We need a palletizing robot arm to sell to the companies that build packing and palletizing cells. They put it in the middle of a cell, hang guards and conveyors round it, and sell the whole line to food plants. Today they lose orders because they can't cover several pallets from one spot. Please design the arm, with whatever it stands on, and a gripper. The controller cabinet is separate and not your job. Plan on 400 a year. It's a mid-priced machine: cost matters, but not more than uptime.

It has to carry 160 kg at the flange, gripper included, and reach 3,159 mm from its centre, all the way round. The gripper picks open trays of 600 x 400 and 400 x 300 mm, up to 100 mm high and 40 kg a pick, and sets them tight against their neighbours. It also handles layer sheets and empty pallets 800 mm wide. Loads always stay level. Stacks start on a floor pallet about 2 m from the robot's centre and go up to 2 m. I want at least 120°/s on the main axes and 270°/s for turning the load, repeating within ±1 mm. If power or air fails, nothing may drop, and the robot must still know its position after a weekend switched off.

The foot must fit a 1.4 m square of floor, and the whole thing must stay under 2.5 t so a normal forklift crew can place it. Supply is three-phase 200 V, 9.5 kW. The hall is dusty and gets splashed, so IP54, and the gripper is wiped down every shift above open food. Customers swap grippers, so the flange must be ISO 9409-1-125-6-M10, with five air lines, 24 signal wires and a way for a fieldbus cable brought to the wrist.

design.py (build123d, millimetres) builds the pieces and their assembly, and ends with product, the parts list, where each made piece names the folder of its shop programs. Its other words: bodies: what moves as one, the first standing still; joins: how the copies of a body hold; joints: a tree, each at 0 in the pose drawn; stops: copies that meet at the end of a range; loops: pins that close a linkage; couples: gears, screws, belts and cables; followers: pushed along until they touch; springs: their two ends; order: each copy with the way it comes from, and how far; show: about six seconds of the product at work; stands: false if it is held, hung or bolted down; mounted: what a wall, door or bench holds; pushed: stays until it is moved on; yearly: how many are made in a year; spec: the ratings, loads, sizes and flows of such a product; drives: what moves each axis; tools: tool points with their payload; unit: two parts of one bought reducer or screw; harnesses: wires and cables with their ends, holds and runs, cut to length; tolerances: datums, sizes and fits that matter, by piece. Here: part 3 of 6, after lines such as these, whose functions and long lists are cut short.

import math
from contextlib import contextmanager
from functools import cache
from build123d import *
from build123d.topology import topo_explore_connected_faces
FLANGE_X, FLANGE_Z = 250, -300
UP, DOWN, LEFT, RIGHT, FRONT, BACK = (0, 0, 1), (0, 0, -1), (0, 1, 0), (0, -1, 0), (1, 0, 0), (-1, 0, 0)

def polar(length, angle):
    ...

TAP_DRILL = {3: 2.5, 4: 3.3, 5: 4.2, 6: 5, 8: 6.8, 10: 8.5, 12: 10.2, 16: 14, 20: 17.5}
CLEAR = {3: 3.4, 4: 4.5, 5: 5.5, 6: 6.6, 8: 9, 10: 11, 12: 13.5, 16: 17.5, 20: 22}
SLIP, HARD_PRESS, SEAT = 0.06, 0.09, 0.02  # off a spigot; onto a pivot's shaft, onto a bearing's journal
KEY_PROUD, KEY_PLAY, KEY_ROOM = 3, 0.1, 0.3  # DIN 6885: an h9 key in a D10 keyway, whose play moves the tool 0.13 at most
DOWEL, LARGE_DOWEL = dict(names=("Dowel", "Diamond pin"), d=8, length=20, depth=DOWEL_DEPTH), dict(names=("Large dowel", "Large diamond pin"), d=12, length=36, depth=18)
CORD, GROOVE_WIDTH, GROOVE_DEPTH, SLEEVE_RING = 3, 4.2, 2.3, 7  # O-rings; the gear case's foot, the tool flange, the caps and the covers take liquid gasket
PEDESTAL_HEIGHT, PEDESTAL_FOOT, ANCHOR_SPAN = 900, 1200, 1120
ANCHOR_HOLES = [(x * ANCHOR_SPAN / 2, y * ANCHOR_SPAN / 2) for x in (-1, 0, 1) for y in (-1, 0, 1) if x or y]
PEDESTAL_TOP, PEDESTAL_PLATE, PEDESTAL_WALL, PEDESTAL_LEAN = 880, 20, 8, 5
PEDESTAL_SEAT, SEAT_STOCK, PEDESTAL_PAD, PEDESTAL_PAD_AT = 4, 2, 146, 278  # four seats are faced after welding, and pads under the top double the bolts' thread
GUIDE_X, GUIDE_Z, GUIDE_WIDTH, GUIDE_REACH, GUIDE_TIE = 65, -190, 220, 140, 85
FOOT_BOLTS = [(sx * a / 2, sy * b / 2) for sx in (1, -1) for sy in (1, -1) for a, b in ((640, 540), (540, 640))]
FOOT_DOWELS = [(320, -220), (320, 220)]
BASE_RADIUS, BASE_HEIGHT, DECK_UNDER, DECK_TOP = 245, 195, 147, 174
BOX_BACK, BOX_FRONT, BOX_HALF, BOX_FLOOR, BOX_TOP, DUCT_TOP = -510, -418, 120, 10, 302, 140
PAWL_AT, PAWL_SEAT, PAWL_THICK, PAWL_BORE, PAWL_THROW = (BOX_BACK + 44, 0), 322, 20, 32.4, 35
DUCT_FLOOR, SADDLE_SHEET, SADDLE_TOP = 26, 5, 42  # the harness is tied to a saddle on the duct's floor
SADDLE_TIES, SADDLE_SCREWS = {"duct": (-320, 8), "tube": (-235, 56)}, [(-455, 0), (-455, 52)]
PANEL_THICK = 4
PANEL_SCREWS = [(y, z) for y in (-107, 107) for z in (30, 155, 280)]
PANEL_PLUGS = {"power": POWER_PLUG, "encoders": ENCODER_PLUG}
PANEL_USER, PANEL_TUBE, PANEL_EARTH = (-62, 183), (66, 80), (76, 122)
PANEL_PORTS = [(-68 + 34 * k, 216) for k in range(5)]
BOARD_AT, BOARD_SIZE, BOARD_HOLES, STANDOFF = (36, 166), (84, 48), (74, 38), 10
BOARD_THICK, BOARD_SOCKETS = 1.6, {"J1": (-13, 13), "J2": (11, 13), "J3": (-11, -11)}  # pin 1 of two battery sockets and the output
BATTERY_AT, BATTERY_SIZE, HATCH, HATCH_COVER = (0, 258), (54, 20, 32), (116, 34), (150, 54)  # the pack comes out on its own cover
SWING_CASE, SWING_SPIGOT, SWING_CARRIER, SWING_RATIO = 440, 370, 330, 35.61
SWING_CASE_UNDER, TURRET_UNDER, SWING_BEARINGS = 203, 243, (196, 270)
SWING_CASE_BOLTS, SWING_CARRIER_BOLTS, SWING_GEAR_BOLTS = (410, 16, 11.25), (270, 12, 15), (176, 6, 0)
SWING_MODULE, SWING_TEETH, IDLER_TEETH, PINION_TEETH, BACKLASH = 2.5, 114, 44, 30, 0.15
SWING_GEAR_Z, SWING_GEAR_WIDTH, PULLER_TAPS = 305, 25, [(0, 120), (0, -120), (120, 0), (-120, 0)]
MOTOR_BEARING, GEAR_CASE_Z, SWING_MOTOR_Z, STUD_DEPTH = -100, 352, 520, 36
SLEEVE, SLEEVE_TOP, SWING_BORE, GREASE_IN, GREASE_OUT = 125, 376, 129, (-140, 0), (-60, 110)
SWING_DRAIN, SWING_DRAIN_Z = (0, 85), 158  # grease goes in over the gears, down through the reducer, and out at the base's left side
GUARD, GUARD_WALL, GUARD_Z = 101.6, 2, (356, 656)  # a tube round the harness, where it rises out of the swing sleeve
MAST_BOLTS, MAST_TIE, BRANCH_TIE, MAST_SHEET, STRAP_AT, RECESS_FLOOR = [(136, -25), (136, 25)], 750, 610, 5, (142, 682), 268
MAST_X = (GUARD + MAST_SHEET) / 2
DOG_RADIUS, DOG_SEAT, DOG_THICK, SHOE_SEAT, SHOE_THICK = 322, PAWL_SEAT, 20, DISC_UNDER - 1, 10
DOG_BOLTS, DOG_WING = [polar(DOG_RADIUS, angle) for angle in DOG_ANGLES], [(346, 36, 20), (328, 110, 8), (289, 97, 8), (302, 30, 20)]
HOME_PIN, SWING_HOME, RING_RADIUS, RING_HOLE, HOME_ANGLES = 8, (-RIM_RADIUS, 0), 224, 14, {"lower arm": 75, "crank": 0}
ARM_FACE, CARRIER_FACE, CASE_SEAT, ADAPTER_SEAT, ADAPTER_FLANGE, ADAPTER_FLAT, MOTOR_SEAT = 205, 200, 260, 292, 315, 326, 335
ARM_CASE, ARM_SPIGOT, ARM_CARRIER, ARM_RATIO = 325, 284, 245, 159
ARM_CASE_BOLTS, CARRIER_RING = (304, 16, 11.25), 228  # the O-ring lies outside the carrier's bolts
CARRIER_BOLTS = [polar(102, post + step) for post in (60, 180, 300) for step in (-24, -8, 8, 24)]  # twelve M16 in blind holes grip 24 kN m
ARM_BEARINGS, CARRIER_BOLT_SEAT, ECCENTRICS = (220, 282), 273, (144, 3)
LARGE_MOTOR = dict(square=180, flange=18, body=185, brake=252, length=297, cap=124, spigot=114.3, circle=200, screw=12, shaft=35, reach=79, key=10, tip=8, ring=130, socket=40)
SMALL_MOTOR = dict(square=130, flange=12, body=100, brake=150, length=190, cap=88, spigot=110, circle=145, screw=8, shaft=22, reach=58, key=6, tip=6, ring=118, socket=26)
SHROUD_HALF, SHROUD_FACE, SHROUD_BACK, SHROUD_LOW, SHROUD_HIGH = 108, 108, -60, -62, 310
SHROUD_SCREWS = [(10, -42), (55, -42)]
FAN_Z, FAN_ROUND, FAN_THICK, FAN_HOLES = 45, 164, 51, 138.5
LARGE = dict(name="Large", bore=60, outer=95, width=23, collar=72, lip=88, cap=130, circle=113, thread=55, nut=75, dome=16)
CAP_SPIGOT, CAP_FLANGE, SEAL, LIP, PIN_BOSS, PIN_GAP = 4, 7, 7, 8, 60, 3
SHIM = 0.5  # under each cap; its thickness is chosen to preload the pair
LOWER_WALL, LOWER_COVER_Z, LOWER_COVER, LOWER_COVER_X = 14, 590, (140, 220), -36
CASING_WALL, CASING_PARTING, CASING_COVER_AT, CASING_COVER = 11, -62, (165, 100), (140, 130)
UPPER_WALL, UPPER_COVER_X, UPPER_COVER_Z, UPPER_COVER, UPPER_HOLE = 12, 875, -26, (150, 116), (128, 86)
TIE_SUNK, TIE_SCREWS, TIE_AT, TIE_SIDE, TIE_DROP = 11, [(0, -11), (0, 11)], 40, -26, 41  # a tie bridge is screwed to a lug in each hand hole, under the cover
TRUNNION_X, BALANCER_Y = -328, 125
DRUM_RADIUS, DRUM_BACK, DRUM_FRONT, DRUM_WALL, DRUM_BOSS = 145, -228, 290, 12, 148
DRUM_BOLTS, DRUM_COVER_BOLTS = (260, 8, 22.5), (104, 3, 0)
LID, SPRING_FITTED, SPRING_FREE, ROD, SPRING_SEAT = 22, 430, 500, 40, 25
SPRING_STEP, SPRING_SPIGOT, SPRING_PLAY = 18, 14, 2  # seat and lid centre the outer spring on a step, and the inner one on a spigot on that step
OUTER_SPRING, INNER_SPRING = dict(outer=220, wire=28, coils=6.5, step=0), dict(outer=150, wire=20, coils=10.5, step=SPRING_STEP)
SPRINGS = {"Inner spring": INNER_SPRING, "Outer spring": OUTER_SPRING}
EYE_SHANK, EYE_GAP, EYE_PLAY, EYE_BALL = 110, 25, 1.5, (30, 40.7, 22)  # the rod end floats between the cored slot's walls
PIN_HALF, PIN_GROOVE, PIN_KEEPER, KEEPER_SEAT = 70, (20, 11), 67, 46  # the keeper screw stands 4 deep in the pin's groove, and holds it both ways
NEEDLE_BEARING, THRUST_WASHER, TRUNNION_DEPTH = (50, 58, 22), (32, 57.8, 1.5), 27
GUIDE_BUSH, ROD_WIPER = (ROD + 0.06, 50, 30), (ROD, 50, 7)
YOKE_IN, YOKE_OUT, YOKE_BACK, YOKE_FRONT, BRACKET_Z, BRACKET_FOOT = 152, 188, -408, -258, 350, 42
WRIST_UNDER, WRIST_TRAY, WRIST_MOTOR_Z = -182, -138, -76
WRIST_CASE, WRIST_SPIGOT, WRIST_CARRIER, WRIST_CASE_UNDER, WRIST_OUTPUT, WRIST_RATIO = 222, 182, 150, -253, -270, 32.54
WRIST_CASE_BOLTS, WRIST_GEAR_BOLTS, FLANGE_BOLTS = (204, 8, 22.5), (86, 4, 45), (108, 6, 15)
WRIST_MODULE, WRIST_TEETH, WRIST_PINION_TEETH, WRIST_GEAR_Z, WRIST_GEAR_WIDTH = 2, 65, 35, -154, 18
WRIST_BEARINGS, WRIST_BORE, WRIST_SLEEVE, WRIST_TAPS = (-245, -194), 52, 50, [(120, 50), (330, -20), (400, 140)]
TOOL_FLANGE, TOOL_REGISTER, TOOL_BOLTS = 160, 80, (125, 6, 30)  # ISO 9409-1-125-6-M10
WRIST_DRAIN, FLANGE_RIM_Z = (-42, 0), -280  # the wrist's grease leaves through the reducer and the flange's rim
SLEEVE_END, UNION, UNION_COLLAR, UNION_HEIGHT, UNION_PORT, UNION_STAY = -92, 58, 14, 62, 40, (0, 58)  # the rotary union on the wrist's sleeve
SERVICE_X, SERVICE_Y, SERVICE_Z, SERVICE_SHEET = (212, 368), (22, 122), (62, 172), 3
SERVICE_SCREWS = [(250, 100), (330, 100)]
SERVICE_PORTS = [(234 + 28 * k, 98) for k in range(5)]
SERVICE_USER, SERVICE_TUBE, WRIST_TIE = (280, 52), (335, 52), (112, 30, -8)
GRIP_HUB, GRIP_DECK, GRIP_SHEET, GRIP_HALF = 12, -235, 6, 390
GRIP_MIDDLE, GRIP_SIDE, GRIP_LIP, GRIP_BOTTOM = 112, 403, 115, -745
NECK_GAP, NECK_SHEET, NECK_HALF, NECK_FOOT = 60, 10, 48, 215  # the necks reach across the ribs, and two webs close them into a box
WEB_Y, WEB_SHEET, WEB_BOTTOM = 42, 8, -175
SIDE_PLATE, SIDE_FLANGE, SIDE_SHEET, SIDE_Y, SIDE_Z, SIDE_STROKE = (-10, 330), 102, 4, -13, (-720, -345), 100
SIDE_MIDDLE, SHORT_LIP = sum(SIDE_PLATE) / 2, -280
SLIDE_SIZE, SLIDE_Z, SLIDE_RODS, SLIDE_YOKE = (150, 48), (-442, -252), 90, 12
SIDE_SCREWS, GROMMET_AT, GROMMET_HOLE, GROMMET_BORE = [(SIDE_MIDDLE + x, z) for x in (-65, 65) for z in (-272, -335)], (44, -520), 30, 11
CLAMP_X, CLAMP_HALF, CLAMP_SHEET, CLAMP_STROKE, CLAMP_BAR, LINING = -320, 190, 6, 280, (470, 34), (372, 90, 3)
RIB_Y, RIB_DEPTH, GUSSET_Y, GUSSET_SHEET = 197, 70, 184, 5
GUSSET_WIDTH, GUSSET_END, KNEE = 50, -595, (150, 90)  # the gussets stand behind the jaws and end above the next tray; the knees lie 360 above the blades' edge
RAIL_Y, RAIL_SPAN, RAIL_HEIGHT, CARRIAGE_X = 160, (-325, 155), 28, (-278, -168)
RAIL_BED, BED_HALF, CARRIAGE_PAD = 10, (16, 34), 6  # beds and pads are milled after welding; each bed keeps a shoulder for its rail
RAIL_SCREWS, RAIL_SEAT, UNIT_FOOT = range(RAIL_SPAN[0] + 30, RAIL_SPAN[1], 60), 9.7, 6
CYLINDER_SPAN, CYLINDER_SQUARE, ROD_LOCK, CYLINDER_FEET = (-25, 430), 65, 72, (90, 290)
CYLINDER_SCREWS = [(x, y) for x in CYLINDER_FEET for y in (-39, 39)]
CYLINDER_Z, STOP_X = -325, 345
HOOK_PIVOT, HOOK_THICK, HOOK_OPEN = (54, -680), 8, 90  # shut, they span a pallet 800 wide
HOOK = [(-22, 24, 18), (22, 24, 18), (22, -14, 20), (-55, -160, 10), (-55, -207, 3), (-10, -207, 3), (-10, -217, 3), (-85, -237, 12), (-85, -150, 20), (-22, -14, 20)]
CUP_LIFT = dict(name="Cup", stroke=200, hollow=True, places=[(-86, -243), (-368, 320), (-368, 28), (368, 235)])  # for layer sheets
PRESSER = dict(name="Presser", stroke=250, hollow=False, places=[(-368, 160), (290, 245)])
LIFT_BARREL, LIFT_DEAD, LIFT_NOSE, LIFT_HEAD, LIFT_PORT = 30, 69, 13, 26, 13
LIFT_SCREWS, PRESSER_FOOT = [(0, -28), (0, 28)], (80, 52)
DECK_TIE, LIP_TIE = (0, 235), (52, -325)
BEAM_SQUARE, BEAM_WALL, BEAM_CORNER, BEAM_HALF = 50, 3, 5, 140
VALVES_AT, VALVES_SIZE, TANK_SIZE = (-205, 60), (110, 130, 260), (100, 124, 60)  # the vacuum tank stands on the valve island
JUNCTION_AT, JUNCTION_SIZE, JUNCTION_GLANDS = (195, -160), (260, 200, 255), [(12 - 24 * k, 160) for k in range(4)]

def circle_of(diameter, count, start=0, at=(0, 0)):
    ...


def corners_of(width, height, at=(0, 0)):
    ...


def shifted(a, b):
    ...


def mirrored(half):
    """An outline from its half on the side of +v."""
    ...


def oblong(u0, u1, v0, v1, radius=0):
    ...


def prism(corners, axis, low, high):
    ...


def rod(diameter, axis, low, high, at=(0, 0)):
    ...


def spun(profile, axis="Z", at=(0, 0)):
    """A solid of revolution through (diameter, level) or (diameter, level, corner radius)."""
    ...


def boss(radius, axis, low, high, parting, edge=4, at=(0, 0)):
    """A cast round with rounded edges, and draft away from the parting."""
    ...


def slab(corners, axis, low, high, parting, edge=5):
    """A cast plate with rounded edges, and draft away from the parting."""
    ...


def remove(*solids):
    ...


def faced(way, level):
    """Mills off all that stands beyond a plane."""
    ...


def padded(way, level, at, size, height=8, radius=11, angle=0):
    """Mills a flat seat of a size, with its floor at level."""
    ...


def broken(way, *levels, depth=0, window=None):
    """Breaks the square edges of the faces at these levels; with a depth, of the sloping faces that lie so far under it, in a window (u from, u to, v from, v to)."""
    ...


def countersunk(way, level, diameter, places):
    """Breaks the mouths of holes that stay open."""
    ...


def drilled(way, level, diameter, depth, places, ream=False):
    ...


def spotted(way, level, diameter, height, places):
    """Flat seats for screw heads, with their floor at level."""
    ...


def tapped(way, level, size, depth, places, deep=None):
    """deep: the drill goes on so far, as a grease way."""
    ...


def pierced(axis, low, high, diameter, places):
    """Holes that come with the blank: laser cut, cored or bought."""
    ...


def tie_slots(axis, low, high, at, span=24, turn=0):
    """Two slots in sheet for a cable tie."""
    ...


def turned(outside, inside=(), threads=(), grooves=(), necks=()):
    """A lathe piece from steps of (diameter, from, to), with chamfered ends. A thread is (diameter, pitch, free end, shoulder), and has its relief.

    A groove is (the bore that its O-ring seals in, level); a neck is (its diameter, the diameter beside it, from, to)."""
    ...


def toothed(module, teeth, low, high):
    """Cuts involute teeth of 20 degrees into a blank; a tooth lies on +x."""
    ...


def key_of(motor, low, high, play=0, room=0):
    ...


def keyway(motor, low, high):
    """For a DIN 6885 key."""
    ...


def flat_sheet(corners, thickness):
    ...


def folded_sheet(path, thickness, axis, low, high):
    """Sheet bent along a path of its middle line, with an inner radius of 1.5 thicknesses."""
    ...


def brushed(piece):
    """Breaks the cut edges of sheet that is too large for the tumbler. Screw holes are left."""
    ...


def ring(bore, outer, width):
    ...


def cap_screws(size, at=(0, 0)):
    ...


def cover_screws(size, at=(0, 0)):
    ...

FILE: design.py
def make_swing_gear():
    low, high = SWING_GEAR_Z, SWING_GEAR_Z + SWING_GEAR_WIDTH
    with BuildPart() as piece:
        turned([(SWING_MODULE * (SWING_TEETH + 2), low, high), (152, high, 337), (140 + SEAT, 337, 354)], [(150, low, low + 4), (129, low + 4, 354)])
        tapped(UP, high, 8, SWING_GEAR_WIDTH + 3, PULLER_TAPS)
        spotted(UP, high - 9, 15, 9, circle_of(*SWING_GEAR_BOLTS))
        drilled(UP, high - 9, CLEAR[8], SWING_GEAR_WIDTH - 9, circle_of(*SWING_GEAR_BOLTS))
        toothed(SWING_MODULE, SWING_TEETH, low, high)
    return piece.part


def make_idler_gear():
    low, high = SWING_GEAR_Z, SWING_GEAR_Z + SWING_GEAR_WIDTH
    with BuildPart() as piece:
        turned([(SWING_MODULE * (IDLER_TEETH + 2), low, high), (70, high, low + 33)], [(52 - SEAT, low, low + 30), (46, low + 30, low + 33)])
        toothed(SWING_MODULE, IDLER_TEETH, low, high)
    return piece.part


def make_idler_stud():
    low = SWING_GEAR_Z
    with BuildPart() as piece:
        turned([(20, low - 7, low + 2), (25.01, low + 2, low + 30), (32, low + 30, GEAR_CASE_Z), (25.04, GEAR_CASE_Z, GEAR_CASE_Z + STUD_DEPTH)], threads=[(20, 1, low - 7, low + 2)])
    return piece.part


def make_swing_pinion():
    low, high, floor, top = SWING_GEAR_Z, SWING_GEAR_Z + SWING_GEAR_WIDTH, SWING_MOTOR_Z - LARGE_MOTOR["reach"], SWING_MOTOR_Z - 28
    with BuildPart() as piece:
        turned([(SWING_MODULE * (PINION_TEETH + 2), low, high), (62, high, 356), (55 + SEAT, 356, 374), (54, 374, top)], [(15, low, floor - 21), (CLEAR[8], floor - 21, floor), (LARGE_MOTOR["shaft"], floor, top)])
        keyway(LARGE_MOTOR, floor + 4, top)
        toothed(SWING_MODULE, PINION_TEETH, low, high)
    return piece.part


def make_wrist_gear():
    low, high = WRIST_GEAR_Z, WRIST_GEAR_Z + WRIST_GEAR_WIDTH
    with BuildPart() as piece:
        turned([(WRIST_MODULE * (WRIST_TEETH + 2), low, high), (71, high, -134), (65 + SEAT, -134, -125)], [(70, low, low + 3), (53, low + 3, -125)])
        spotted(UP, high - 7, 11, 7, circle_of(*WRIST_GEAR_BOLTS))
        drilled(UP, high - 7, CLEAR[6], WRIST_GEAR_WIDTH - 7, circle_of(*WRIST_GEAR_BOLTS))
        toothed(WRIST_MODULE, WRIST_TEETH, low, high)
    return piece.part


def make_wrist_pinion():
    low, high, floor, top = WRIST_GEAR_Z, WRIST_GEAR_Z + WRIST_GEAR_WIDTH, WRIST_MOTOR_Z - SMALL_MOTOR["reach"], WRIST_MOTOR_Z - 26
    with BuildPart() as piece:
        turned([(WRIST_MODULE * (WRIST_PINION_TEETH + 2), low, high), (40, high, top)], [(11, low, low + 9), (CLEAR[6], low + 9, floor), (SMALL_MOTOR["shaft"], floor, top)])
        keyway(SMALL_MOTOR, floor + 4, top)
        toothed(WRIST_MODULE, WRIST_PINION_TEETH, low, high)
    return piece.part


def make_wrist_sleeve():
    with BuildPart() as piece:
        turned([(60 - SLIP, WRIST_OUTPUT - 4, WRIST_OUTPUT - 0.1), (WRIST_BORE - 0.2, WRIST_OUTPUT - 0.1, WRIST_OUTPUT + 14), (WRIST_SLEEVE, WRIST_OUTPUT + 14, SLEEVE_END)],
               [(42, WRIST_OUTPUT - 4, SLEEVE_END)], grooves=[(WRIST_BORE, WRIST_OUTPUT + SLEEVE_RING)])
    return piece.part


def make_tool_flange():
    with BuildPart() as piece:
        turned([(TOOL_FLANGE, FLANGE_Z, WRIST_OUTPUT + 5)], [(TOOL_REGISTER, FLANGE_Z, FLANGE_Z + 8), (44, FLANGE_Z + 8, WRIST_OUTPUT - 4), (60, WRIST_OUTPUT - 4, WRIST_OUTPUT), (WRIST_CARRIER, WRIST_OUTPUT, WRIST_OUTPUT + 5)])
        spotted(DOWN, FLANGE_Z + 11, 18, 11, circle_of(*FLANGE_BOLTS))
        drilled(DOWN, FLANGE_Z + 11, CLEAR[10], 19, circle_of(*FLANGE_BOLTS))
        tapped(DOWN, FLANGE_Z, 10, 33, circle_of(*TOOL_BOLTS))
        drilled(DOWN, FLANGE_Z, 10, 12, [(TOOL_BOLTS[0] / 2, 0)], ream=True)
        drilled(UP, WRIST_OUTPUT, TAP_DRILL[6], WRIST_OUTPUT - FLANGE_RIM_Z - 0.5, [WRIST_DRAIN])
        tapped(BACK, -TOOL_FLANGE / 2, 6, 9, [(0, FLANGE_RIM_Z)], TOOL_FLANGE / 2 + WRIST_DRAIN[0] + 5)
        drilled(FRONT, TOOL_FLANGE / 2, HOME_PIN, 10, [(0, FLANGE_RIM_Z)], ream=True)
    return piece.part


def make_gripper_hub():
    with BuildPart() as piece:
        turned([(TOOL_FLANGE, -GRIP_HUB, 0), (TOOL_REGISTER - SLIP, 0, 6)], [(50, -GRIP_HUB, 6)])
        drilled(DOWN, -GRIP_HUB, CLEAR[10], GRIP_HUB, circle_of(*TOOL_BOLTS))
        drilled(DOWN, -GRIP_HUB, 10, GRIP_HUB, [(TOOL_BOLTS[0] / 2, 0)], ream=True)
    return piece.part


SPRING_FRONT = DRUM_FRONT - 7
SPRING_BACK = SPRING_FRONT - SPRING_FITTED
INNER_GUIDE, OUTER_GUIDE = (spring["outer"] - 2 * spring["wire"] - SPRING_PLAY for spring in SPRINGS.values())
GUIDE_HEIGHT = SPRING_STEP + SPRING_SPIGOT

def make_balancer_lid():
    tip, ledge = SPRING_FRONT - GUIDE_HEIGHT, SPRING_FRONT - SPRING_STEP
    with BuildPart() as piece:
        turned([(INNER_GUIDE, tip, ledge), (OUTER_GUIDE, ledge, SPRING_FRONT), (234 - 2 * SLIP, SPRING_FRONT, DRUM_FRONT), (2 * DRUM_RADIUS, DRUM_FRONT, DRUM_FRONT + LID)], [(GUIDE_BUSH[1], tip, DRUM_FRONT + LID)])
        drilled(UP, DRUM_FRONT + LID, CLEAR[12], LID, circle_of(*DRUM_BOLTS))
    return piece.part


def make_spring_seat():
    with BuildPart() as piece:
        turned([(222, -SPRING_SEAT, 0), (OUTER_GUIDE, 0, SPRING_STEP), (INNER_GUIDE, SPRING_STEP, GUIDE_HEIGHT)], [(25, -SPRING_SEAT, 12), (ROD + 1, 12, GUIDE_HEIGHT)])
    return piece.part


def make_balancer_rod():
    back, front = SPRING_BACK + 12, PULL.length - EYE_SHANK
    with BuildPart() as piece:
        turned([(24, back - 63, back - 30), (24.9, back - 30, back), (ROD, back, front), (30, front, front + 45)], threads=[(24, 2, back - 63, back - 30), (30, 2, front + 45, front)])
    return piece.part


def make_balancer_pin():
    """A sliding fit. It is drawn by its thread into the arm's cable way, with the arm in place."""
    (floor, width), middle = PIN_GROOVE, BALANCER_Y - PIN_KEEPER
    with BuildPart() as piece:
        turned([(EYE_BALL[0] - SEAT, -PIN_HALF, PIN_HALF)], necks=[(floor, EYE_BALL[0], middle - width / 2, middle + width / 2)])
        tapped(UP, PIN_HALF, 10, 16, [(0, 0)])
    return piece.part


def make_balancer_spacer():
    length = EYE_GAP - EYE_PLAY - EYE_BALL[2] / 2
    with BuildPart() as piece:
        turned([(37, 0, length)], [(EYE_BALL[0] + 0.2, 0, length)])
    return piece.part


def make_trunnion_pin():
    """The needles run on it, and its end locates the drum through a thrust washer."""
    tip, crown = DRUM_BOSS - TRUNNION_DEPTH + THRUST_WASHER[2] + 0.5 - YOKE_OUT, 13
    with BuildPart() as piece:
        turned([(NEEDLE_BEARING[0] - 0.01, tip, 0), (LARGE["cap"], 0, CAP_FLANGE), (84, CAP_FLANGE, crown)])
        drilled(UP, CAP_FLANGE, CLEAR[6], CAP_FLANGE, cap_screws(LARGE))
        tapped(UP, crown, 10, 12, [(0, 0)], crown - tip + 2)
    return piece.part


# ================================================================ sheet, plate and tube
WALL_TILT = math.radians(PEDESTAL_LEAN)
WALL_LENGTH = (PEDESTAL_HEIGHT - PEDESTAL_SEAT - 2 * PEDESTAL_PLATE - PEDESTAL_WALL * math.sin(WALL_TILT)) / math.cos(WALL_TILT)
WALL_TOP = PEDESTAL_TOP / 2 - PEDESTAL_WALL - 4
WALL_FOOT = WALL_TOP + WALL_LENGTH * math.sin(WALL_TILT)
SOCKET_SCREWS = [spot for plug in PANEL_PLUGS.values() for spot in corners_of(32, plug["screws"], plug["at"])]
HATCH_SCREWS = corners_of(HATCH_COVER[0] - 16, HATCH_COVER[1] - 28)
CLIP_SCREWS = circle_of(BATTERY_SIZE[0] + 26, 2)
DECK_UNDERSIDE = GRIP_DECK - GRIP_SHEET
RAIL_Z = DECK_UNDERSIDE - RAIL_BED
JAW_TOP = RAIL_Z - RAIL_HEIGHT - CARRIAGE_PAD
JAW_BEND, RIB_FACE, LINING_AT = JAW_TOP - 2.5 * CLAMP_SHEET, RIB_Y - GRIP_SHEET / 2, (0, GRIP_BOTTOM + LINING[1] / 2 + 1)
CARRIAGE_SCREWS = [spot for x in CARRIAGE_X for y in (-RAIL_Y, RAIL_Y) for spot in corners_of(26, 26, (x, y))]
SLIDE_AT, SHELF_Z = (SIDE_MIDDLE, (GRIP_SHEET + SLIDE_SIZE[1]) / 2), SLIDE_Z[0] - SIDE_STROKE - SLIDE_YOKE - 4
SHELF_SCREWS = corners_of(44, 24, SLIDE_AT)
SERVICE_LID_SCREWS = [(x, SERVICE_Y[1] - 16) for x in (SERVICE_X[0] + 20, SERVICE_X[1] - 20)]


def foot_screws(size, at=(0, 0)):
    return corners_of(size[0] - 24, size[1] + 18, at)


def make_pedestal_foot():
    with BuildPart() as piece:
        flat_sheet([(*c, 30) for c in corners_of(PEDESTAL_FOOT, PEDESTAL_FOOT)], PEDESTAL_PLATE)
        remove(prism([(*c, 60) for c in corners_of(860, 860)], "Z", 0, PEDESTAL_PLATE))
        broken(UP, PEDESTAL_PLATE)
        drilled(UP, PEDESTAL_PLATE, 25, PEDESTAL_PLATE + 3, ANCHOR_HOLES)
        countersunk(UP, PEDESTAL_PLATE, 25, ANCHOR_HOLES)
    return piece.part


def make_pedestal_wall():
    with BuildPart() as piece:
        flat_sheet([(-WALL_FOOT - PEDESTAL_WALL, 0), (WALL_FOOT - 0.1, 0), (WALL_TOP - 0.1, WALL_LENGTH), (-WALL_TOP - PEDESTAL_WALL, WALL_LENGTH)], PEDESTAL_WALL)
        brushed(piece)
    return piece.part


def make_pedestal_top():
    with BuildPart() as piece:
        flat_sheet([(*c, 4) for c in corners_of(PEDESTAL_TOP, PEDESTAL_TOP)], PEDESTAL_PLATE)
        broken(DOWN, 0)
        broken(UP, PEDESTAL_PLATE)
        tapped(UP, PEDESTAL_PLATE, 20, PEDESTAL_PLATE + 6, FOOT_BOLTS)
        drilled(UP, PEDESTAL_PLATE, LARGE_DOWEL["d"], LARGE_DOWEL["depth"] - PEDESTAL_SEAT + 1, FOOT_DOWELS, ream=True)
    return piece.part


def pedestal_square(thickness):
    with BuildPart() as piece:
        flat_sheet([(*c, 10) for c in corners_of(PEDESTAL_PAD, PEDESTAL_PAD, (PEDESTAL_PAD_AT, PEDESTAL_PAD_AT))], thickness)
    return piece.part


def seat_blank():
    return pedestal_square(PEDESTAL_SEAT + SEAT_STOCK)


def make_pedestal_seat():
    with BuildPart() as piece:
        add(seat_blank())
        faced(UP, PEDESTAL_SEAT)
        drilled(UP, PEDESTAL_SEAT, CLEAR[20], PEDESTAL_SEAT, FOOT_BOLTS[:2])
        drilled(UP, PEDESTAL_SEAT, CLEAR[12], PEDESTAL_SEAT, [FOOT_DOWELS[1], FOOT_DOWELS[1][::-1]])
    return piece.part


def make_pedestal_pad():
    with BuildPart() as piece:
        add(pedestal_square(PEDESTAL_PLATE))
        tapped(UP, PEDESTAL_PLATE, 20, PEDESTAL_PLATE + 6, FOOT_BOLTS[:2])
    return piece.part


def make_cable_guide():
    half = GUIDE_WIDTH / 2
    with BuildPart() as piece:
        folded_sheet([(-half, 0), (-half, GUIDE_REACH), (half, GUIDE_REACH), (half, 0)], 4, "Z", -16, 16)
        tie_slots("X", -half - 3, 3 - half, (GUIDE_TIE, 0), 40)
    return piece.part


def make_connector_plate():
    with BuildPart() as piece:
        flat_sheet(oblong(3 - BOX_HALF, BOX_HALF - 3, BOX_FLOOR + 4, BOX_TOP - 6, 5), PANEL_THICK)
        remove(*(prism([(*c, 1.5) for c in corners_of(36, plug["cut"], plug["at"])], "Z", 0, PANEL_THICK) for plug in PANEL_PLUGS.values()))
        remove(prism([(*c, 4) for c in corners_of(*HATCH, BATTERY_AT)], "Z", 0, PANEL_THICK))
        for size, places in ((CLEAR[6], PANEL_SCREWS), (16.5, PANEL_PORTS), (20.5, [PANEL_USER, PANEL_TUBE])):
            pierced("Z", 0, PANEL_THICK, size, places)
        tapped(UP, PANEL_THICK, 4, 7, SOCKET_SCREWS + [shifted(BATTERY_AT, at) for at in HATCH_SCREWS])
        tapped(UP, PANEL_THICK, 6, 7, [PANEL_EARTH])
        tapped(UP, PANEL_THICK, 3, 6, corners_of(*BOARD_HOLES, BOARD_AT))
    return piece.part


def make_battery_cover():
    with BuildPart() as piece:
        flat_sheet([(*c, 5) for c in corners_of(*HATCH_COVER)], PANEL_THICK)
        pierced("Z", 0, PANEL_THICK, CLEAR[4], HATCH_SCREWS)
        tapped(UP, PANEL_THICK, 4, 7, CLIP_SCREWS)
    return piece.part


def make_harness_bracket():
    """A saddle on the duct's floor. Its screws and ties are reached through the box, with the connector plate off."""
    foot, top = DUCT_FLOOR + SADDLE_SHEET / 2, SADDLE_TOP - SADDLE_SHEET / 2
    with BuildPart() as piece:
        folded_sheet([(-470, foot), (-385, foot), (-345, top), (SADDLE_TIES["tube"][0] + 15, top)], SADDLE_SHEET, "Y", -22, 76)
        pierced("Z", DUCT_FLOOR, SADDLE_TOP, CLEAR[8], SADDLE_SCREWS)
        for at, span in zip(SADDLE_TIES.values(), (36, 18)):
            tie_slots("Z", DUCT_FLOOR, SADDLE_TOP, at, span, 90)
    return piece.part


def make_battery_clip():
    half, top = BATTERY_SIZE[0] / 2 + 0.5, BATTERY_SIZE[2] + 0.5
    with BuildPart() as piece:
        folded_sheet([(-half - 20, 0.5), (-half, 0.5), (-half, top), (half, top), (half, 0.5), (half + 20, 0.5)], 1, "Y", -7, 7)
        pierced("Z", 0, 1, CLEAR[4], CLIP_SCREWS)
    return piece.part


def make_battery_board():
    with BuildPart() as piece:
        add(prism(corners_of(*BOARD_SIZE), "Z", 0, BOARD_THICK))
        pierced("Z", 0, BOARD_THICK, 3.2, corners_of(*BOARD_HOLES))
    return piece.part


def make_cable_mast():
    """Its height gives the harness 650 of the swing axis to twist along."""
    foot = GEAR_CASE_Z - 2 + MAST_SHEET / 2
    with BuildPart() as piece:
        folded_sheet([(152, foot), (105, foot), (105, 420), (MAST_X, 520), (MAST_X, MAST_TIE + 20)], MAST_SHEET, "Y", -38, 38)
        pierced("Z", foot - 3, foot + 3, CLEAR[6], MAST_BOLTS)
        for z in (MAST_TIE, BRANCH_TIE):
            tie_slots("X", MAST_X - MAST_SHEET, MAST_X + MAST_SHEET, (0, z), 50)
    return piece.part


def make_harness_guard():
    with BuildPart() as piece:
        add(rod(GUARD, "Z", *GUARD_Z))
        remove(rod(GUARD - 2 * GUARD_WALL, "Z", *GUARD_Z))
    return piece.part


def make_tie_strap():
    with BuildPart() as piece:
        folded_sheet([(12, 1), (-82, 1), (-82, 52)], 2, "X", -10, 10)
        pierced("Z", 0, 2, CLEAR[6], [(0, 0)])
    return piece.part


def make_swing_dog():
    with BuildPart() as piece:
        flat_sheet(mirrored([(400, 14, 8), (375, 18, 20), *DOG_WING]), DOG_THICK)
        tapped(UP, DOG_THICK, 16, DOG_THICK + 4, DOG_BOLTS)
    return piece.part


def make_dog_shoe():
    with BuildPart() as piece:
        flat_sheet(mirrored(DOG_WING), SHOE_THICK)
        pierced("Z", 0, SHOE_THICK, CLEAR[16], DOG_BOLTS)
    return piece.part


def make_stop_pawl():
    """The dog throws it to either side, so that the swing is stopped 2 degrees past 180 both ways."""
    with BuildPart() as piece:
        flat_sheet([(-29, -29, 24), (102, -13, 10), (102, 13, 10), (-29, 29, 24)], PAWL_THICK)
        pierced("Z", 0, PAWL_THICK, PAWL_BORE, [(0, 0)])
    return piece.part


def make_fan_shroud():
    with BuildPart() as piece:
        folded_sheet([(SHROUD_BACK, SHROUD_HALF), (SHROUD_FACE, SHROUD_HALF), (SHROUD_FACE, -SHROUD_HALF), (SHROUD_BACK + 25, -SHROUD_HALF)], 2, "Z", SHROUD_LOW, SHROUD_HIGH)
        pierced("X", 100, 120, FAN_ROUND - 12, [(0, FAN_Z)])
        pierced("X", 100, 120, CLEAR[5], corners_of(FAN_HOLES, FAN_HOLES, (0, FAN_Z)))
        remove(prism(oblong(-58, 58, 186, SHROUD_HIGH + 20, 8), "X", 100, 120))  # for the motor's plugs
        pierced("Y", -120, 120, 7.5, SHROUD_SCREWS)
        brushed(piece)
    return piece.part


def cover(size):
    with BuildPart() as piece:
        flat_sheet([(*c, 14) for c in corners_of(*size)], 3)
        pierced("Z", 0, 3, CLEAR[6], cover_screws(size))
    return piece.part


def make_lower_arm_cover():
    return cover(LOWER_COVER)


def make_casing_cover():
    return cover(CASING_COVER)


def make_upper_arm_cover():
    return cover(UPPER_COVER)


def make_tie_bridge():
    """Its arm stands on edge beside the harness, and leaves the hand hole free."""
    with BuildPart() as piece:
        folded_sheet([(19, 1.5), (TIE_SIDE, 1.5), (TIE_SIDE, -TIE_DROP - 21)], 3, "X", -9, TIE_AT + 16)
        remove(prism(oblong(15, 100, 21 - TIE_DROP, 20, 5), "Y", -40, 40))
        pierced("Z", 0, 3, CLEAR[6], TIE_SCREWS)
        tie_slots("Y", TIE_SIDE - 2, TIE_SIDE + 2, (TIE_AT, -TIE_DROP), turn=90)
    return piece.part


def make_drum_cover():
    with BuildPart() as piece:
        flat_sheet([(*polar(reach, lobe + angle), radius) for lobe in (0, 120, 240) for reach, angle, radius in ((44, -22, 6), (65, -10, 9), (65, 10, 9), (44, 22, 6), (56, 60, 39))], 3)
        pierced("Z", 0, 3, CLEAR[6], circle_of(*DRUM_COVER_BOLTS))
        pierced("Z", 0, 3, 4, [(0, 0)])  # breather
    return piece.part


def make_service_box():
    (near, far), (low, high) = SERVICE_Y, SERVICE_Z
    with BuildPart() as piece:
        folded_sheet([(far - 24, high - 3.5), (far - 1.5, high - 3.5), (far - 1.5, low + 1.5), (near + 2.5, low + 1.5)], SERVICE_SHEET, "X", *SERVICE_X)
        pierced("Y", far - 4, far + 1, CLEAR[6], SERVICE_SCREWS)
        pierced("Z", low, low + SERVICE_SHEET, 16.5, SERVICE_PORTS)
        pierced("Z", low, low + SERVICE_SHEET, 20.5, [SERVICE_USER, SERVICE_TUBE])
        tapped(UP, high - 2, 3, 5, SERVICE_LID_SCREWS)
    return piece.part


def make_wrist_bracket():
    x, y, z = WRIST_TIE
    floor = SERVICE_Z[0] - 1.5
    with BuildPart() as piece:
        folded_sheet([(x - 12, z - 19), (SERVICE_X[0] + 4, z - 19), (SERVICE_X[0] + 4, floor), (SERVICE_X[0] + 36, floor)], 3, "Y", y - 8, y + 12)
    return piece.part


def make_service_lid():
    (near, far), (low, high) = SERVICE_Y, SERVICE_Z
    with BuildPart() as piece:
        folded_sheet([(near + 1, low), (near + 1, high - 1), (far, high - 1)], 2, "X", *SERVICE_X)
        pierced("Z", high - 2, high, CLEAR[3] + 0.2, SERVICE_LID_SCREWS)
    return piece.part


def make_gripper_neck():
    half = [(NECK_FOOT, GRIP_DECK, 0), (NECK_FOOT, GRIP_DECK + 36, 10), (NECK_HALF, -120, 50), (NECK_HALF, -GRIP_HUB, 0)]
    with BuildPart() as piece:
        flat_sheet(half + [(-y, z, radius) for y, z, radius in half[::-1]], NECK_SHEET)
        brushed(piece)
    return piece.part


def make_neck_web():
    with BuildPart() as piece:
        flat_sheet(oblong(-NECK_GAP / 2, NECK_GAP / 2, WEB_BOTTOM, -GRIP_HUB), WEB_SHEET)
    return piece.part


def lift_turn(at):
    """A lift's flange lies along the nearest edge of the deck."""
    return 90 * (at[1] < -RIB_Y)


def make_gripper_deck():
    right, left, z = GRIP_MIDDLE - GRIP_SIDE, GRIP_MIDDLE + GRIP_SIDE, GRIP_DECK - GRIP_SHEET / 2
    lifts = CUP_LIFT["places"] + PRESSER["places"]
    with BuildPart() as piece:
        folded_sheet([(right, GRIP_DECK - GRIP_LIP), (right, z), (left, z), (left, GRIP_DECK - GRIP_LIP)], GRIP_SHEET, "X", -GRIP_HALF, GRIP_HALF)
        remove(*(prism(oblong(*span, -400, SHORT_LIP, 20), "Y", right - 5, left + 5) for span in ((-420, SIDE_PLATE[0] + 30), (SIDE_PLATE[1] - 30, 420))))
        remove(prism(oblong(-420, SIDE_PLATE[0], 362, left + 40, 25), "Z", -400, GRIP_DECK))
        remove(*(prism(oblong(*window, 25), "Z", DECK_UNDERSIDE, GRIP_DECK) for window in ((-240, -60, 225, 300), (15, 160, 380, 470), (-270, -80, -125, -50), (85, 320, 62, 138), (-30, 45, -267, -216))))
        pierced("Z", DECK_UNDERSIDE, GRIP_DECK, 20, circle_of(*TOOL_BOLTS))  # for the driver
        pierced("Z", DECK_UNDERSIDE, GRIP_DECK, LIFT_BARREL + 1, lifts)
        tie_slots("Z", DECK_UNDERSIDE, GRIP_DECK, DECK_TIE)
        tie_slots("Y", left - 5, left + 5, LIP_TIE)
        pierced("Y", right - 5, left + 5, CLEAR[6], SIDE_SCREWS)
        brushed(piece)
        tapped(UP, GRIP_DECK, 6, 9, [screw for at in lifts for screw in circle_of(2 * LIFT_SCREWS[1][1], 2, 90 + lift_turn(at), at)])
        tapped(UP, GRIP_DECK, 6, 9, CYLINDER_SCREWS + foot_screws(VALVES_SIZE, VALVES_AT) + foot_screws(JUNCTION_SIZE, JUNCTION_AT))
    return piece.part


def make_gripper_beam():
    with BuildPart() as piece:
        for wall, mode in ((0, Mode.ADD), (BEAM_WALL, Mode.SUBTRACT)):
            add(prism([(*c, BEAM_CORNER - wall) for c in corners_of(BEAM_SQUARE - 2 * wall, BEAM_SQUARE - 2 * wall)], "Y", -BEAM_HALF, BEAM_HALF), mode=mode)
    return piece.part


def make_beam_cap():
    """Closes an end of a gripper beam, so that no dirt gathers inside."""
    with BuildPart() as piece:
        flat_sheet([(*c, BEAM_CORNER) for c in corners_of(BEAM_SQUARE, BEAM_SQUARE)], BEAM_WALL)
    return piece.part


def make_side_plate():
    """Either flange takes a hook's actuator, so that one piece serves both sides."""
    back, front = SIDE_PLATE
    with BuildPart() as piece:
        folded_sheet([(back, SIDE_Y + SIDE_FLANGE), (back, SIDE_Y), (front, SIDE_Y), (front, SIDE_Y + SIDE_FLANGE)], SIDE_SHEET, "Z", *SIDE_Z)
        remove(*(prism(oblong(x - 24, x + 24, SHORT_LIP - SIDE_STROKE - 5, 0, 10), "Y", -50, 150) for x in SIDE_PLATE))  # the flanges rise under the deck's lip
        pierced("X", back - 3, front + 3, 22, [HOOK_PIVOT])
        pierced("X", back - 3, front + 3, CLEAR[6], corners_of(50, 50, HOOK_PIVOT))
        pierced("X", back - 3, front + 3, GROMMET_HOLE, [GROMMET_AT])
        brushed(piece)
    return piece.part


def make_side_shelf():
    """Welded across a side plate, and screwed under the yoke of its lift."""
    half, wall, reach = (SIDE_PLATE[1] - SIDE_PLATE[0] - SIDE_SHEET) / 2, SIDE_Y + SIDE_SHEET / 2, SLIDE_AT[1] + SLIDE_SIZE[1] / 2
    side = [(half - 8, wall, 0), (half, wall + 8, 0), (half, wall + 34, 0), (SLIDE_SIZE[0] / 2, wall + 34, 10), (SLIDE_SIZE[0] / 2, reach, 6)]
    with BuildPart() as piece:
        flat_sheet([(SIDE_MIDDLE + way * x, y, radius) for way in (1, -1) for x, y, radius in side[::way]], GRIP_SHEET)
        pierced("Z", 0, GRIP_SHEET, CLEAR[6], SHELF_SCREWS)
        brushed(piece)
    return piece.part


def make_clamp_jaw():
    top, (bar_end, bar_height) = JAW_TOP - CLAMP_SHEET / 2, CLAMP_BAR
    with BuildPart() as piece:
        folded_sheet([(CARRIAGE_X[1] + 30, top), (CLAMP_X, top), (CLAMP_X, GRIP_BOTTOM)], CLAMP_SHEET, "Y", -CLAMP_HALF, bar_end)
        remove(prism(oblong(CLAMP_HALF, bar_end + 50, GRIP_BOTTOM + bar_height, 0, 20), "X", CLAMP_X - 5, 0))
        remove(prism(oblong(-262, 0, -125, 125, 20), "Z", top - 5, top + 5))  # passes the cylinder
        remove(prism(oblong(-160, 110, -560, -365, 12), "X", CLAMP_X - 5, CLAMP_X + 5))
        pierced("X", CLAMP_X - 5, CLAMP_X + 5, CLEAR[12], [(0, CYLINDER_Z)])
        brushed(piece)
        drilled(UP, JAW_TOP, CLEAR[4], CLAMP_SHEET, CARRIAGE_SCREWS)
    return piece.part


def bed_blank():
    half = (RAIL_SPAN[1] - RAIL_SPAN[0]) / 2
    with BuildPart() as piece:
        flat_sheet(oblong(-half, half, -BED_HALF[0], BED_HALF[1], 3), RAIL_BED + SEAT_STOCK)
    return piece.part


def make_rail_bed():
    with BuildPart() as piece:
        add(bed_blank())
        padded(UP, RAIL_BED, (0, RAIL_SECTION[0][0] - 22), (RAIL_SPAN[1] - RAIL_SPAN[0] + 30, 44), SEAT_STOCK)
        tapped(UP, RAIL_BED, 4, RAIL_BED + 2, [(x - sum(RAIL_SPAN) / 2, 0) for x in RAIL_SCREWS])
    return piece.part


def pad_blank():
    with BuildPart() as piece:
        flat_sheet([(*c, 3) for c in corners_of(CARRIAGE_X[1] - CARRIAGE_X[0] + 44, 42)], CARRIAGE_PAD + SEAT_STOCK)
    return piece.part


def make_carriage_pad():
    with BuildPart() as piece:
        add(pad_blank())
        faced(UP, CARRIAGE_PAD)
        drilled(UP, CARRIAGE_PAD, CLEAR[4], CARRIAGE_PAD, [at for x in CARRIAGE_X for at in corners_of(26, 26, (x - sum(CARRIAGE_X) / 2, 0))])
    return piece.part


def gusset(top):
    """It stiffens the back of a jaw."""
    height = top - GUSSET_END
    with BuildPart() as piece:
        flat_sheet([(0, 0), (GUSSET_WIDTH, 0, 5), (GUSSET_WIDTH, -KNEE[1], 50), (GUSSET_WIDTH / 2, -height, 10), (0, -height)], GUSSET_SHEET)
        brushed(piece)
    return piece.part


def make_jaw_gusset():
    return gusset(DECK_UNDERSIDE)


def make_clamp_gusset():
    return gusset(JAW_BEND)


def make_clamp_knee():
    """Carries a gusset's moment on to the carriages."""
    reach, depth = KNEE
    with BuildPart() as piece:
        flat_sheet([(12, 0), (reach, 0), (reach, -15, 5), (12, -depth, 4), (0, -depth), (0, -12)], GUSSET_SHEET)
    return piece.part


def make_jaw_lining():
    with BuildPart() as piece:
        flat_sheet([(*c, 5) for c in corners_of(*LINING[:2])], LINING[2])
    return piece.part


def make_deck_rib():
    with BuildPart() as piece:
        flat_sheet([(10 - GRIP_HALF, 0), (GRIP_HALF - 10, 0), (GRIP_HALF - 10, -RIB_DEPTH, 10), (10 - GRIP_HALF, -RIB_DEPTH, 10)], GRIP_SHEET)
        brushed(piece)
    return piece.part


def make_fixed_jaw():
    with BuildPart() as piece:
        flat_sheet([(-RIB_FACE, GRIP_BOTTOM, 5), (RIB_FACE, GRIP_BOTTOM, 5), (RIB_FACE, DECK_UNDERSIDE), (-RIB_FACE, DECK_UNDERSIDE)], CLAMP_SHEET)
        pierced("Z", 0, CLAMP_SHEET, 80, [(y, z) for y in (-118, 118) for z in (-420, -600)])
        remove(prism([(*c, 6) for c in corners_of(CYLINDER_SQUARE + 10, CYLINDER_SQUARE + 10, (0, CYLINDER_Z))], "Z", 0, CLAMP_SHEET))  # passes the cylinder
        brushed(piece)
    return piece.part


def make_pallet_hook():
    with BuildPart() as piece:
        flat_sheet(HOOK, HOOK_THICK)
        remove(prism(corners_of(12.2, 12.2), "Z", 0, HOOK_THICK))
    return piece.part


def coil(spring):
    return ring(spring["outer"] - 2 * spring["wire"], spring["outer"], SPRING_FITTED - 2 * spring["step"])


def make_outer_spring():
    return coil(OUTER_SPRING)


def make_inner_spring():
    return coil(INNER_SPRING)


# ================================================================ bought parts, to their outside sizes
HEAD = {3: 5.5, 4: 7, 5: 8.5, 6: 10, 8: 13, 10: 16, 12: 18, 16: 24, 20: 30}


def steps(outside, inside=()):
    line = lambda rows: [(d, z) for d, low, high in rows for z in (low, high)]
    return spun(line(outside) + line(inside or [(0, outside[0][1], outside[-1][2])])[::-1])


def hexagon(flats, low, high):
    return prism(circle_of(flats / math.cos(math.pi / 6), 6, 30), "Z", low, high)


@cache
def cap_screw(size, length):
    with BuildPart() as piece:
        add(spun([(0, -length), (size, -length), (size, 0), (HEAD[size], 0), (HEAD[size], 0.9 * size), (HEAD[size] - 0.2 * size, size), (0, size)]))
        remove(hexagon(0.82 * size, 0.45 * size, size))
    return piece.part


def nut(size, flats, height):
    with BuildPart() as piece:
        add(hexagon(flats, 0, height))
        pierced("Z", 0, height, size, [(0, 0)])
    return piece.part


def locknut(size, outer, height):
    with BuildPart() as piece:
        add(spun(oblong(size, outer, 0, height)))
        remove(*(prism(corners_of(5, 5, at), "Z", 0, height) for at in circle_of(outer, 4)))
    return piece.part


def raceway(size, play=0):
    """Where the rollers of a taper roller bearing meet its cup."""
    return [(size["outer"] - 4 + play, 0), (size["outer"] - 4 - size["width"] / 2 + play, size["width"])]


def bearing_cone(size):
    with BuildPart() as piece:
        add(spun([(size["bore"], 0), *raceway(size), (size["bore"], size["width"])]))
    return piece.part


def bearing_cup(size):
    with BuildPart() as piece:
        add(spun([(size["outer"], 0), *raceway(size, 0.04), (size["outer"], size["width"])]))
    return piece.part


def ball_track(bore, outer, width, play=0):
    """The steps between a ball bearing's rings; the balls are the rib of the inner one."""
    middle, low, high = (bore + outer) / 2 + play, 0.3 * width - play, 0.7 * width + play
    return [(middle, 0, low), (middle + (outer - bore) / 4, low, high), (middle, high, width)]


def inner_ring(bore, outer, width):
    with BuildPart() as piece:
        add(steps(ball_track(bore, outer, width), [(bore, 0, width)]))
    return piece.part


def outer_ring(bore, outer, width):
    with BuildPart() as piece:
        add(steps([(outer, 0, width)], ball_track(bore, outer, width, 0.04)))
    return piece.part


def o_ring(bore):
    with BuildPart() as piece:
        Torus((bore + CORD) / 2, CORD / 2)
    return piece.part


def motor_sockets(motor):
    """Mouths of the power and the encoder socket."""
    return (motor["square"] / 2 + 24, 0, (motor["body"] + motor["brake"]) / 2), (motor["cap"] / 2 + 24, 0, motor["length"] - 20)


def motor_case(motor):
    half, (power, encoder) = motor["square"] / 2, motor_sockets(motor)
    octagon = lambda flat, cut: [(*tuple(Vector(flat, y).rotate(Axis.Z, 90 * k))[:2], 6) for k in range(4) for y in (-cut, cut)]
    with BuildPart() as piece:
        add(prism(oblong(-half, half, -half, half, 14), "Z", 0, motor["flange"]))
        add(prism(octagon(half - 3, 0.42 * half), "Z", motor["flange"], motor["body"] - 3))
        if motor is LARGE_MOTOR:
            add(prism(octagon(half - 5, 0.42 * half), "Z", motor["body"], motor["brake"]))
        else:  # a round brake housing in two steps
            add([boss(half - 2, "Z", motor["body"], power[2] - 4, motor["body"], 6), boss(half - 10, "Z", motor["body"], motor["brake"], motor["body"], 6)])
            add([prism(corners_of(2 * half - 1, 5, (0, y)), "Z", motor["flange"] + 8, motor["body"] - 10).moved(Rot(0, 0, turn)) for y in (-16, 0, 16) for turn in (0, 90)])  # ribs
        add(spun([(0, -4), (motor["spigot"] - 0.04, -4), (motor["spigot"] - 0.04, motor["body"] + 5), (motor["cap"], motor["body"] + 5), (motor["cap"], motor["length"], 12), (0, motor["length"])]))
        add(prism([(*c, 4) for c in corners_of(46, 42, (0, power[2]))], "X", half - 10, half + 10))
        add([rod(motor["socket"], "X", 0, power[0], (0, power[2])), rod(20, "X", 0, encoder[0], (0, encoder[2]))])
        pierced("Z", 0, motor["flange"], CLEAR[motor["screw"]], circle_of(motor["circle"], 4, 45))
        remove(rotor_room(motor, 0.1))
    return piece.part


def rotor_room(motor, play=0):
    return steps([(motor["shaft"] + play, -motor["reach"], 30 - play), (0.6 * motor["square"] + 10 * play, 30 - play, motor["body"] - 15 + play), (motor["shaft"] + play, motor["body"] - 15 + play, motor["brake"] + play)])


def motor_rotor(motor):
    with BuildPart() as piece:
        add(rotor_room(motor))
        add(key_of(motor, 5 - motor["reach"], -29))
        pierced("Z", -motor["reach"], 3 * motor["tip"] - motor["reach"], motor["tip"], [(0, 0)])
    return piece.part


def main_bearings(diameter, low, high, span, play=0):
    """The steps between a reducer's case and its carrier, which a pair of angular contact bearings holds both ways."""
    first, last = span[0] - play, span[1] + play
    return [(diameter, low, first), (diameter + 16, first, last), (diameter, last, high)]


def swing_case():
    with BuildPart() as piece:
        add(steps([(SWING_SPIGOT, 186, SWING_CASE_UNDER), (SWING_CASE, SWING_CASE_UNDER, TURRET_UNDER), (SWING_SPIGOT - SLIP, TURRET_UNDER, 284)], main_bearings(SWING_CARRIER + 0.04, 186, 284, SWING_BEARINGS, 0.04)))
        pierced("Z", SWING_CASE_UNDER, TURRET_UNDER, CLEAR[12], circle_of(*SWING_CASE_BOLTS))
        pierced("Z", SWING_CASE_UNDER, SWING_CASE_UNDER + 13, 20, circle_of(*SWING_CASE_BOLTS))
    return piece.part


def swing_carrier():
    with BuildPart() as piece:
        add(steps(main_bearings(SWING_CARRIER - SLIP, DECK_TOP, 280, SWING_BEARINGS), [(SWING_BORE, DECK_TOP, 240), (140.1, 240, 259), (202, 259, 280)]))
        pierced("Z", DECK_TOP, DECK_TOP + 34, 16, circle_of(*SWING_CARRIER_BOLTS))
        pierced("Z", DECK_TOP, 260, 16, [SWING_DRAIN])  # the grease's way past an eccentric shaft
    return piece.part


def swing_input():
    with BuildPart() as piece:
        add(steps([(140, 240.1, 260), (200, 260, SWING_GEAR_Z), (150 - SLIP, SWING_GEAR_Z, SWING_GEAR_Z + 3)], [(129, 240.1, SWING_GEAR_Z + 3)]))
        pierced("Z", SWING_GEAR_Z - 18, SWING_GEAR_Z, 8, circle_of(*SWING_GEAR_BOLTS))
    return piece.part

def arm_case():
    with BuildPart() as piece:
        add(steps([(ARM_SPIGOT - SLIP, 212, CASE_SEAT), (ARM_CASE, CASE_SEAT, ADAPTER_SEAT), (ARM_SPIGOT - SLIP, ADAPTER_SEAT, ADAPTER_SEAT + 5.8)], main_bearings(ARM_CARRIER + 0.04, 212, ADAPTER_SEAT + 5.8, ARM_BEARINGS, 0.04)))
        pierced("Z", CASE_SEAT, ADAPTER_SEAT, CLEAR[12], circle_of(*ARM_CASE_BOLTS))
    return piece.part


def arm_carrier():
    with BuildPart() as piece:
        add(steps(main_bearings(ARM_CARRIER - SLIP, CARRIER_FACE, 290, ARM_BEARINGS), [(40, CARRIER_FACE, 232), (52.1, 232, 290)]))
        add([steps([(28, 290, 292), (90, 292, 302), (28, 302, 304)]).moved(Pos(at)) for at in circle_of(*ECCENTRICS)])  # spur gears on the three eccentric shafts
        remove(*(prism([(*c, 3) for c in corners_of(8, 20, shifted(at, (side * 19, 0)))], "Z", CARRIER_FACE, 290) for at in circle_of(*ECCENTRICS) for side in (1, -1)))  # the grease's ways past them
        pierced("Z", CARRIER_FACE, CARRIER_FACE + 4, 52, circle_of(*ECCENTRICS))
        pierced("Z", CARRIER_FACE, 290, CLEAR[16], CARRIER_BOLTS)
        pierced("Z", CARRIER_BOLT_SEAT, 290, 26, CARRIER_BOLTS)
    return piece.part


def arm_input():
    floor = MOTOR_SEAT - LARGE_MOTOR["reach"]
    with BuildPart() as piece:
        add(steps([(52, 232.5, 316)], [(14, 232.5, floor - 12), (CLEAR[8], floor - 12, floor), (LARGE_MOTOR["shaft"], floor, 316)]))
        remove(key_of(LARGE_MOTOR, floor, 316, KEY_PLAY, KEY_ROOM))
    return piece.part


def wrist_case():
    with BuildPart() as piece:
        add(steps([(WRIST_CASE, WRIST_CASE_UNDER, WRIST_UNDER), (WRIST_SPIGOT - SLIP, WRIST_UNDER, WRIST_UNDER + 12.8)], main_bearings(WRIST_CARRIER + 0.04, WRIST_CASE_UNDER, WRIST_UNDER + 12.8, WRIST_BEARINGS, 0.04)))
        pierced("Z", WRIST_CASE_UNDER, WRIST_UNDER, CLEAR[8], circle_of(*WRIST_CASE_BOLTS))
    return piece.part


def wrist_carrier():
    with BuildPart() as piece:
        add(steps(main_bearings(WRIST_CARRIER - SLIP, WRIST_OUTPUT, -186, WRIST_BEARINGS), [(WRIST_BORE, WRIST_OUTPUT, -206), (65.1, -206, -195), (102, -195, -186)]))
        pierced("Z", WRIST_OUTPUT, WRIST_OUTPUT + 22, 10, circle_of(*FLANGE_BOLTS))
        pierced("Z", WRIST_OUTPUT, -194, 8, [WRIST_DRAIN])  # the grease's way past an eccentric shaft
    return piece.part


def wrist_input():
    with BuildPart() as piece:
        add(steps([(65, -205.9, -194), (100, -194, WRIST_GEAR_Z), (70 - SLIP, WRIST_GEAR_Z, WRIST_GEAR_Z + 2.5)], [(53, -205.9, WRIST_GEAR_Z + 2.5)]))
        pierced("Z", WRIST_GEAR_Z - 18, WRIST_GEAR_Z, 6, circle_of(*WRIST_GEAR_BOLTS))
    return piece.part


def union_core(play=0):
    return [(30 + play, 5, 14 - play), (40 + play, 14 - play, UNION_HEIGHT - 12 + play)]


def union_rotor():
    with BuildPart() as piece:
        add(steps([(UNION + 2, -UNION_COLLAR, 5), *union_core()], [(WRIST_SLEEVE + SLIP, -UNION_COLLAR, 0), (0, 0, UNION_HEIGHT - 12)]))
        pierced("X", 0, UNION, 5, [(0, -UNION_COLLAR / 2)])
    return piece.part


def union_body():
    """Its fork lies loosely round the head of a screw, and keeps it from turning."""
    with BuildPart() as piece:
        add([rod(UNION, "Z", 6, UNION_HEIGHT), prism([(20, 6), (39, 6), (39, -15), (68, -15), (68, -13), (41, -13), (41, 8), (20, 8)], "X", -10, 10)])
        remove(steps(union_core(0.06)), prism(corners_of(HEAD[6] + 0.4, 24, UNION_STAY), "Z", -16, -12))
    return piece.part


def shim(size):
    return ring(size["lip"] - 2, size["outer"] - 0.2, SHIM)


def diamond_pin(size):
    d, depth, length = size["d"], size["depth"], size["length"]
    with BuildPart() as piece:
        add(steps([(d + SEAT, 0, depth), (d - SLIP, depth, length)]))
        remove(*(prism([(0, 0.75 * d), (side * 3 * d / 8, 0), (0, -0.75 * d), (side * (d + 1), 0)], "Z", depth, length) for side in (1, -1)))
    return piece.part


def rod_end():
    with BuildPart() as piece:
        add([rod(73, "Y", -9.5, 9.5), spun([(0, -EYE_SHANK), (40, -EYE_SHANK), (40, -50), (18, -30), (0, -30)])])
        remove(rod(EYE_BALL[1] + 0.06, "Y", -10, 10), rod(30, "Z", -EYE_SHANK, 56 - EYE_SHANK))
    return piece.part


def socket_plug(size, length):
    with BuildPart() as piece:
        add(rod(size, "Z", -length, 0))
        remove(hexagon(size / 2, -length / 2, 0))
    return piece.part


def rubber_buffer(diameter, height):
    with BuildPart() as piece:
        add(spun([(0, -14), (10, -14), (10, 0), (diameter - 1, 0), (diameter - 5, height, 6), (0, height)]))
    return piece.part


def grease_plug():
    with BuildPart() as piece:
        add([rod(10, "Z", -10, 0), hexagon(14, 0, 7)])
    return piece.part


def fan():
    with BuildPart() as piece:
        add(prism([(*c, 18) for c in corners_of(FAN_ROUND - 4, FAN_ROUND - 4)], "Z", 0, FAN_THICK))
        remove(spun(oblong(64, FAN_ROUND - 12, 0, FAN_THICK)))
        add([Solid.make_box(56, 34, 2).moved(Rot(0, 0, 72 * k) * Pos(25, 0, 25) * Rot(40, 0, 0) * Pos(0, -17, 0)) for k in range(5)])
        pierced("Z", 0, FAN_THICK, CLEAR[5], corners_of(FAN_HOLES, FAN_HOLES))
    return piece.part


def fan_guard():
    with BuildPart() as piece:
        add([prism(corners_of(FAN_HOLES * math.sqrt(2), 4), "Z", 0, 2).moved(Rot(0, 0, angle)) for angle in (45, 135)])
        add([rod(12, "Z", 0, 2, at) for at in corners_of(FAN_HOLES, FAN_HOLES)])
        add([rod(36, "Z", 1, 3.5), *(spun(oblong(d - 3.2, d, 1.5, 3.5)) for d in range(FAN_ROUND, 50, -19))])
        pierced("Z", 0, 4, CLEAR[5], corners_of(FAN_HOLES, FAN_HOLES))
    return piece.part


def panel_socket(plug):
    with BuildPart() as piece:
        add([prism([(*c, 4) for c in corners_of(43, plug["screws"] + 10)], "Z", 0, 4), prism([(*c, 3) for c in corners_of(35, plug["cut"] - 1)], "Z", -14, 26)])
        for side in (1, -1):  # sprung locking levers
            add(prism([(side * x, z) for x, z in ((20, 1), (27.5, 1), (27.5, 30), (26.3, 30), (25.4, 26), (25.4, 24.1), (26.3, 24.1), (26.3, 3), (20, 3))], "Y", -24, 24))
        pierced("Z", 0, 4, CLEAR[4], corners_of(32, plug["screws"]))
    return piece.part


def cable_hood(plug):
    gland = plug["gland"]
    with BuildPart() as piece:
        add(slab([(*c, 7) for c in corners_of(45, plug["cut"] + 9)], "Z", 10, 82, 10, 4))
        add([prism(corners_of(8, 6, (y, 21)), "X", -26, 26) for y in (-16, 16)])
        add([hexagon(gland, 82, 94), spun([(0, 94), (gland - 2, 94), (gland - 4, 108, 4), (0, 108)])])
        remove(prism([(*c, 3) for c in corners_of(35, plug["cut"] - 1)], "Z", 0, 26))
    return piece.part


def bulkhead(thread, flats, bore, outside=14, inside=16):
    with BuildPart() as piece:
        add([rod(thread, "Z", -inside, outside), hexagon(flats, 0, 7)])
        pierced("Z", -inside, outside, bore, [(0, 0)])
    return piece.part


def suction_cup():
    with BuildPart() as piece:
        add(spun([(5, 10), (10, 10), (10, 0), (24, 0), (26, -12), (44, -20, 2), (30, -28), (52, -42), (47, -42), (24, -29), (36, -20), (5, -13)]))
    return piece.part


def grommet():
    with BuildPart() as piece:
        add(steps([(GROMMET_HOLE + 4, -3, 0), (GROMMET_HOLE, 0, SIDE_SHEET), (GROMMET_HOLE + 4, SIDE_SHEET, SIDE_SHEET + 3)], [(22, -3, 0), (GROMMET_BORE, 0, SIDE_SHEET), (22, SIDE_SHEET, SIDE_SHEET + 3)]))
    return piece.part


def earth_stud():
    with BuildPart() as piece:
        add([rod(6, "Z", -13, 14), hexagon(10, 0, 5)])
    return piece.part


def standoff():
    with BuildPart() as piece:
        add([rod(3, "Z", -4, 0), hexagon(5.5, 0, STANDOFF)])
        pierced("Z", STANDOFF - 7, STANDOFF, 3, [(0, 0)])
    return piece.part


def battery_pack():
    width, depth, height = BATTERY_SIZE
    with BuildPart() as piece:
        add(prism(oblong(-width / 2, width / 2, 0, height, 4), "Y", -depth / 2, depth / 2))
        add([prism(oblong(-width / 2, width / 2, 0, height + 2, 4), "Y", y, y + 2.8) for y in (-depth / 2, depth / 2 - 2.8)])
    return piece.part


def profile_rail():
    with BuildPart() as piece:
        add(prism(RAIL_SECTION, "X", *RAIL_SPAN))
        pierced("Z", -15, 0, CLEAR[4], [(x, 0) for x in RAIL_SCREWS])
        pierced("Z", -15, -RAIL_SEAT, 7.5, [(x, 0) for x in RAIL_SCREWS])
    return piece.part


RAIL_SECTION = [(side * y, z) for side in (1, -1) for y, z in [(7.5, 0), (7.5, -5), (5.5, -8), (7.5, -11), (7.5, -15)][::side]]
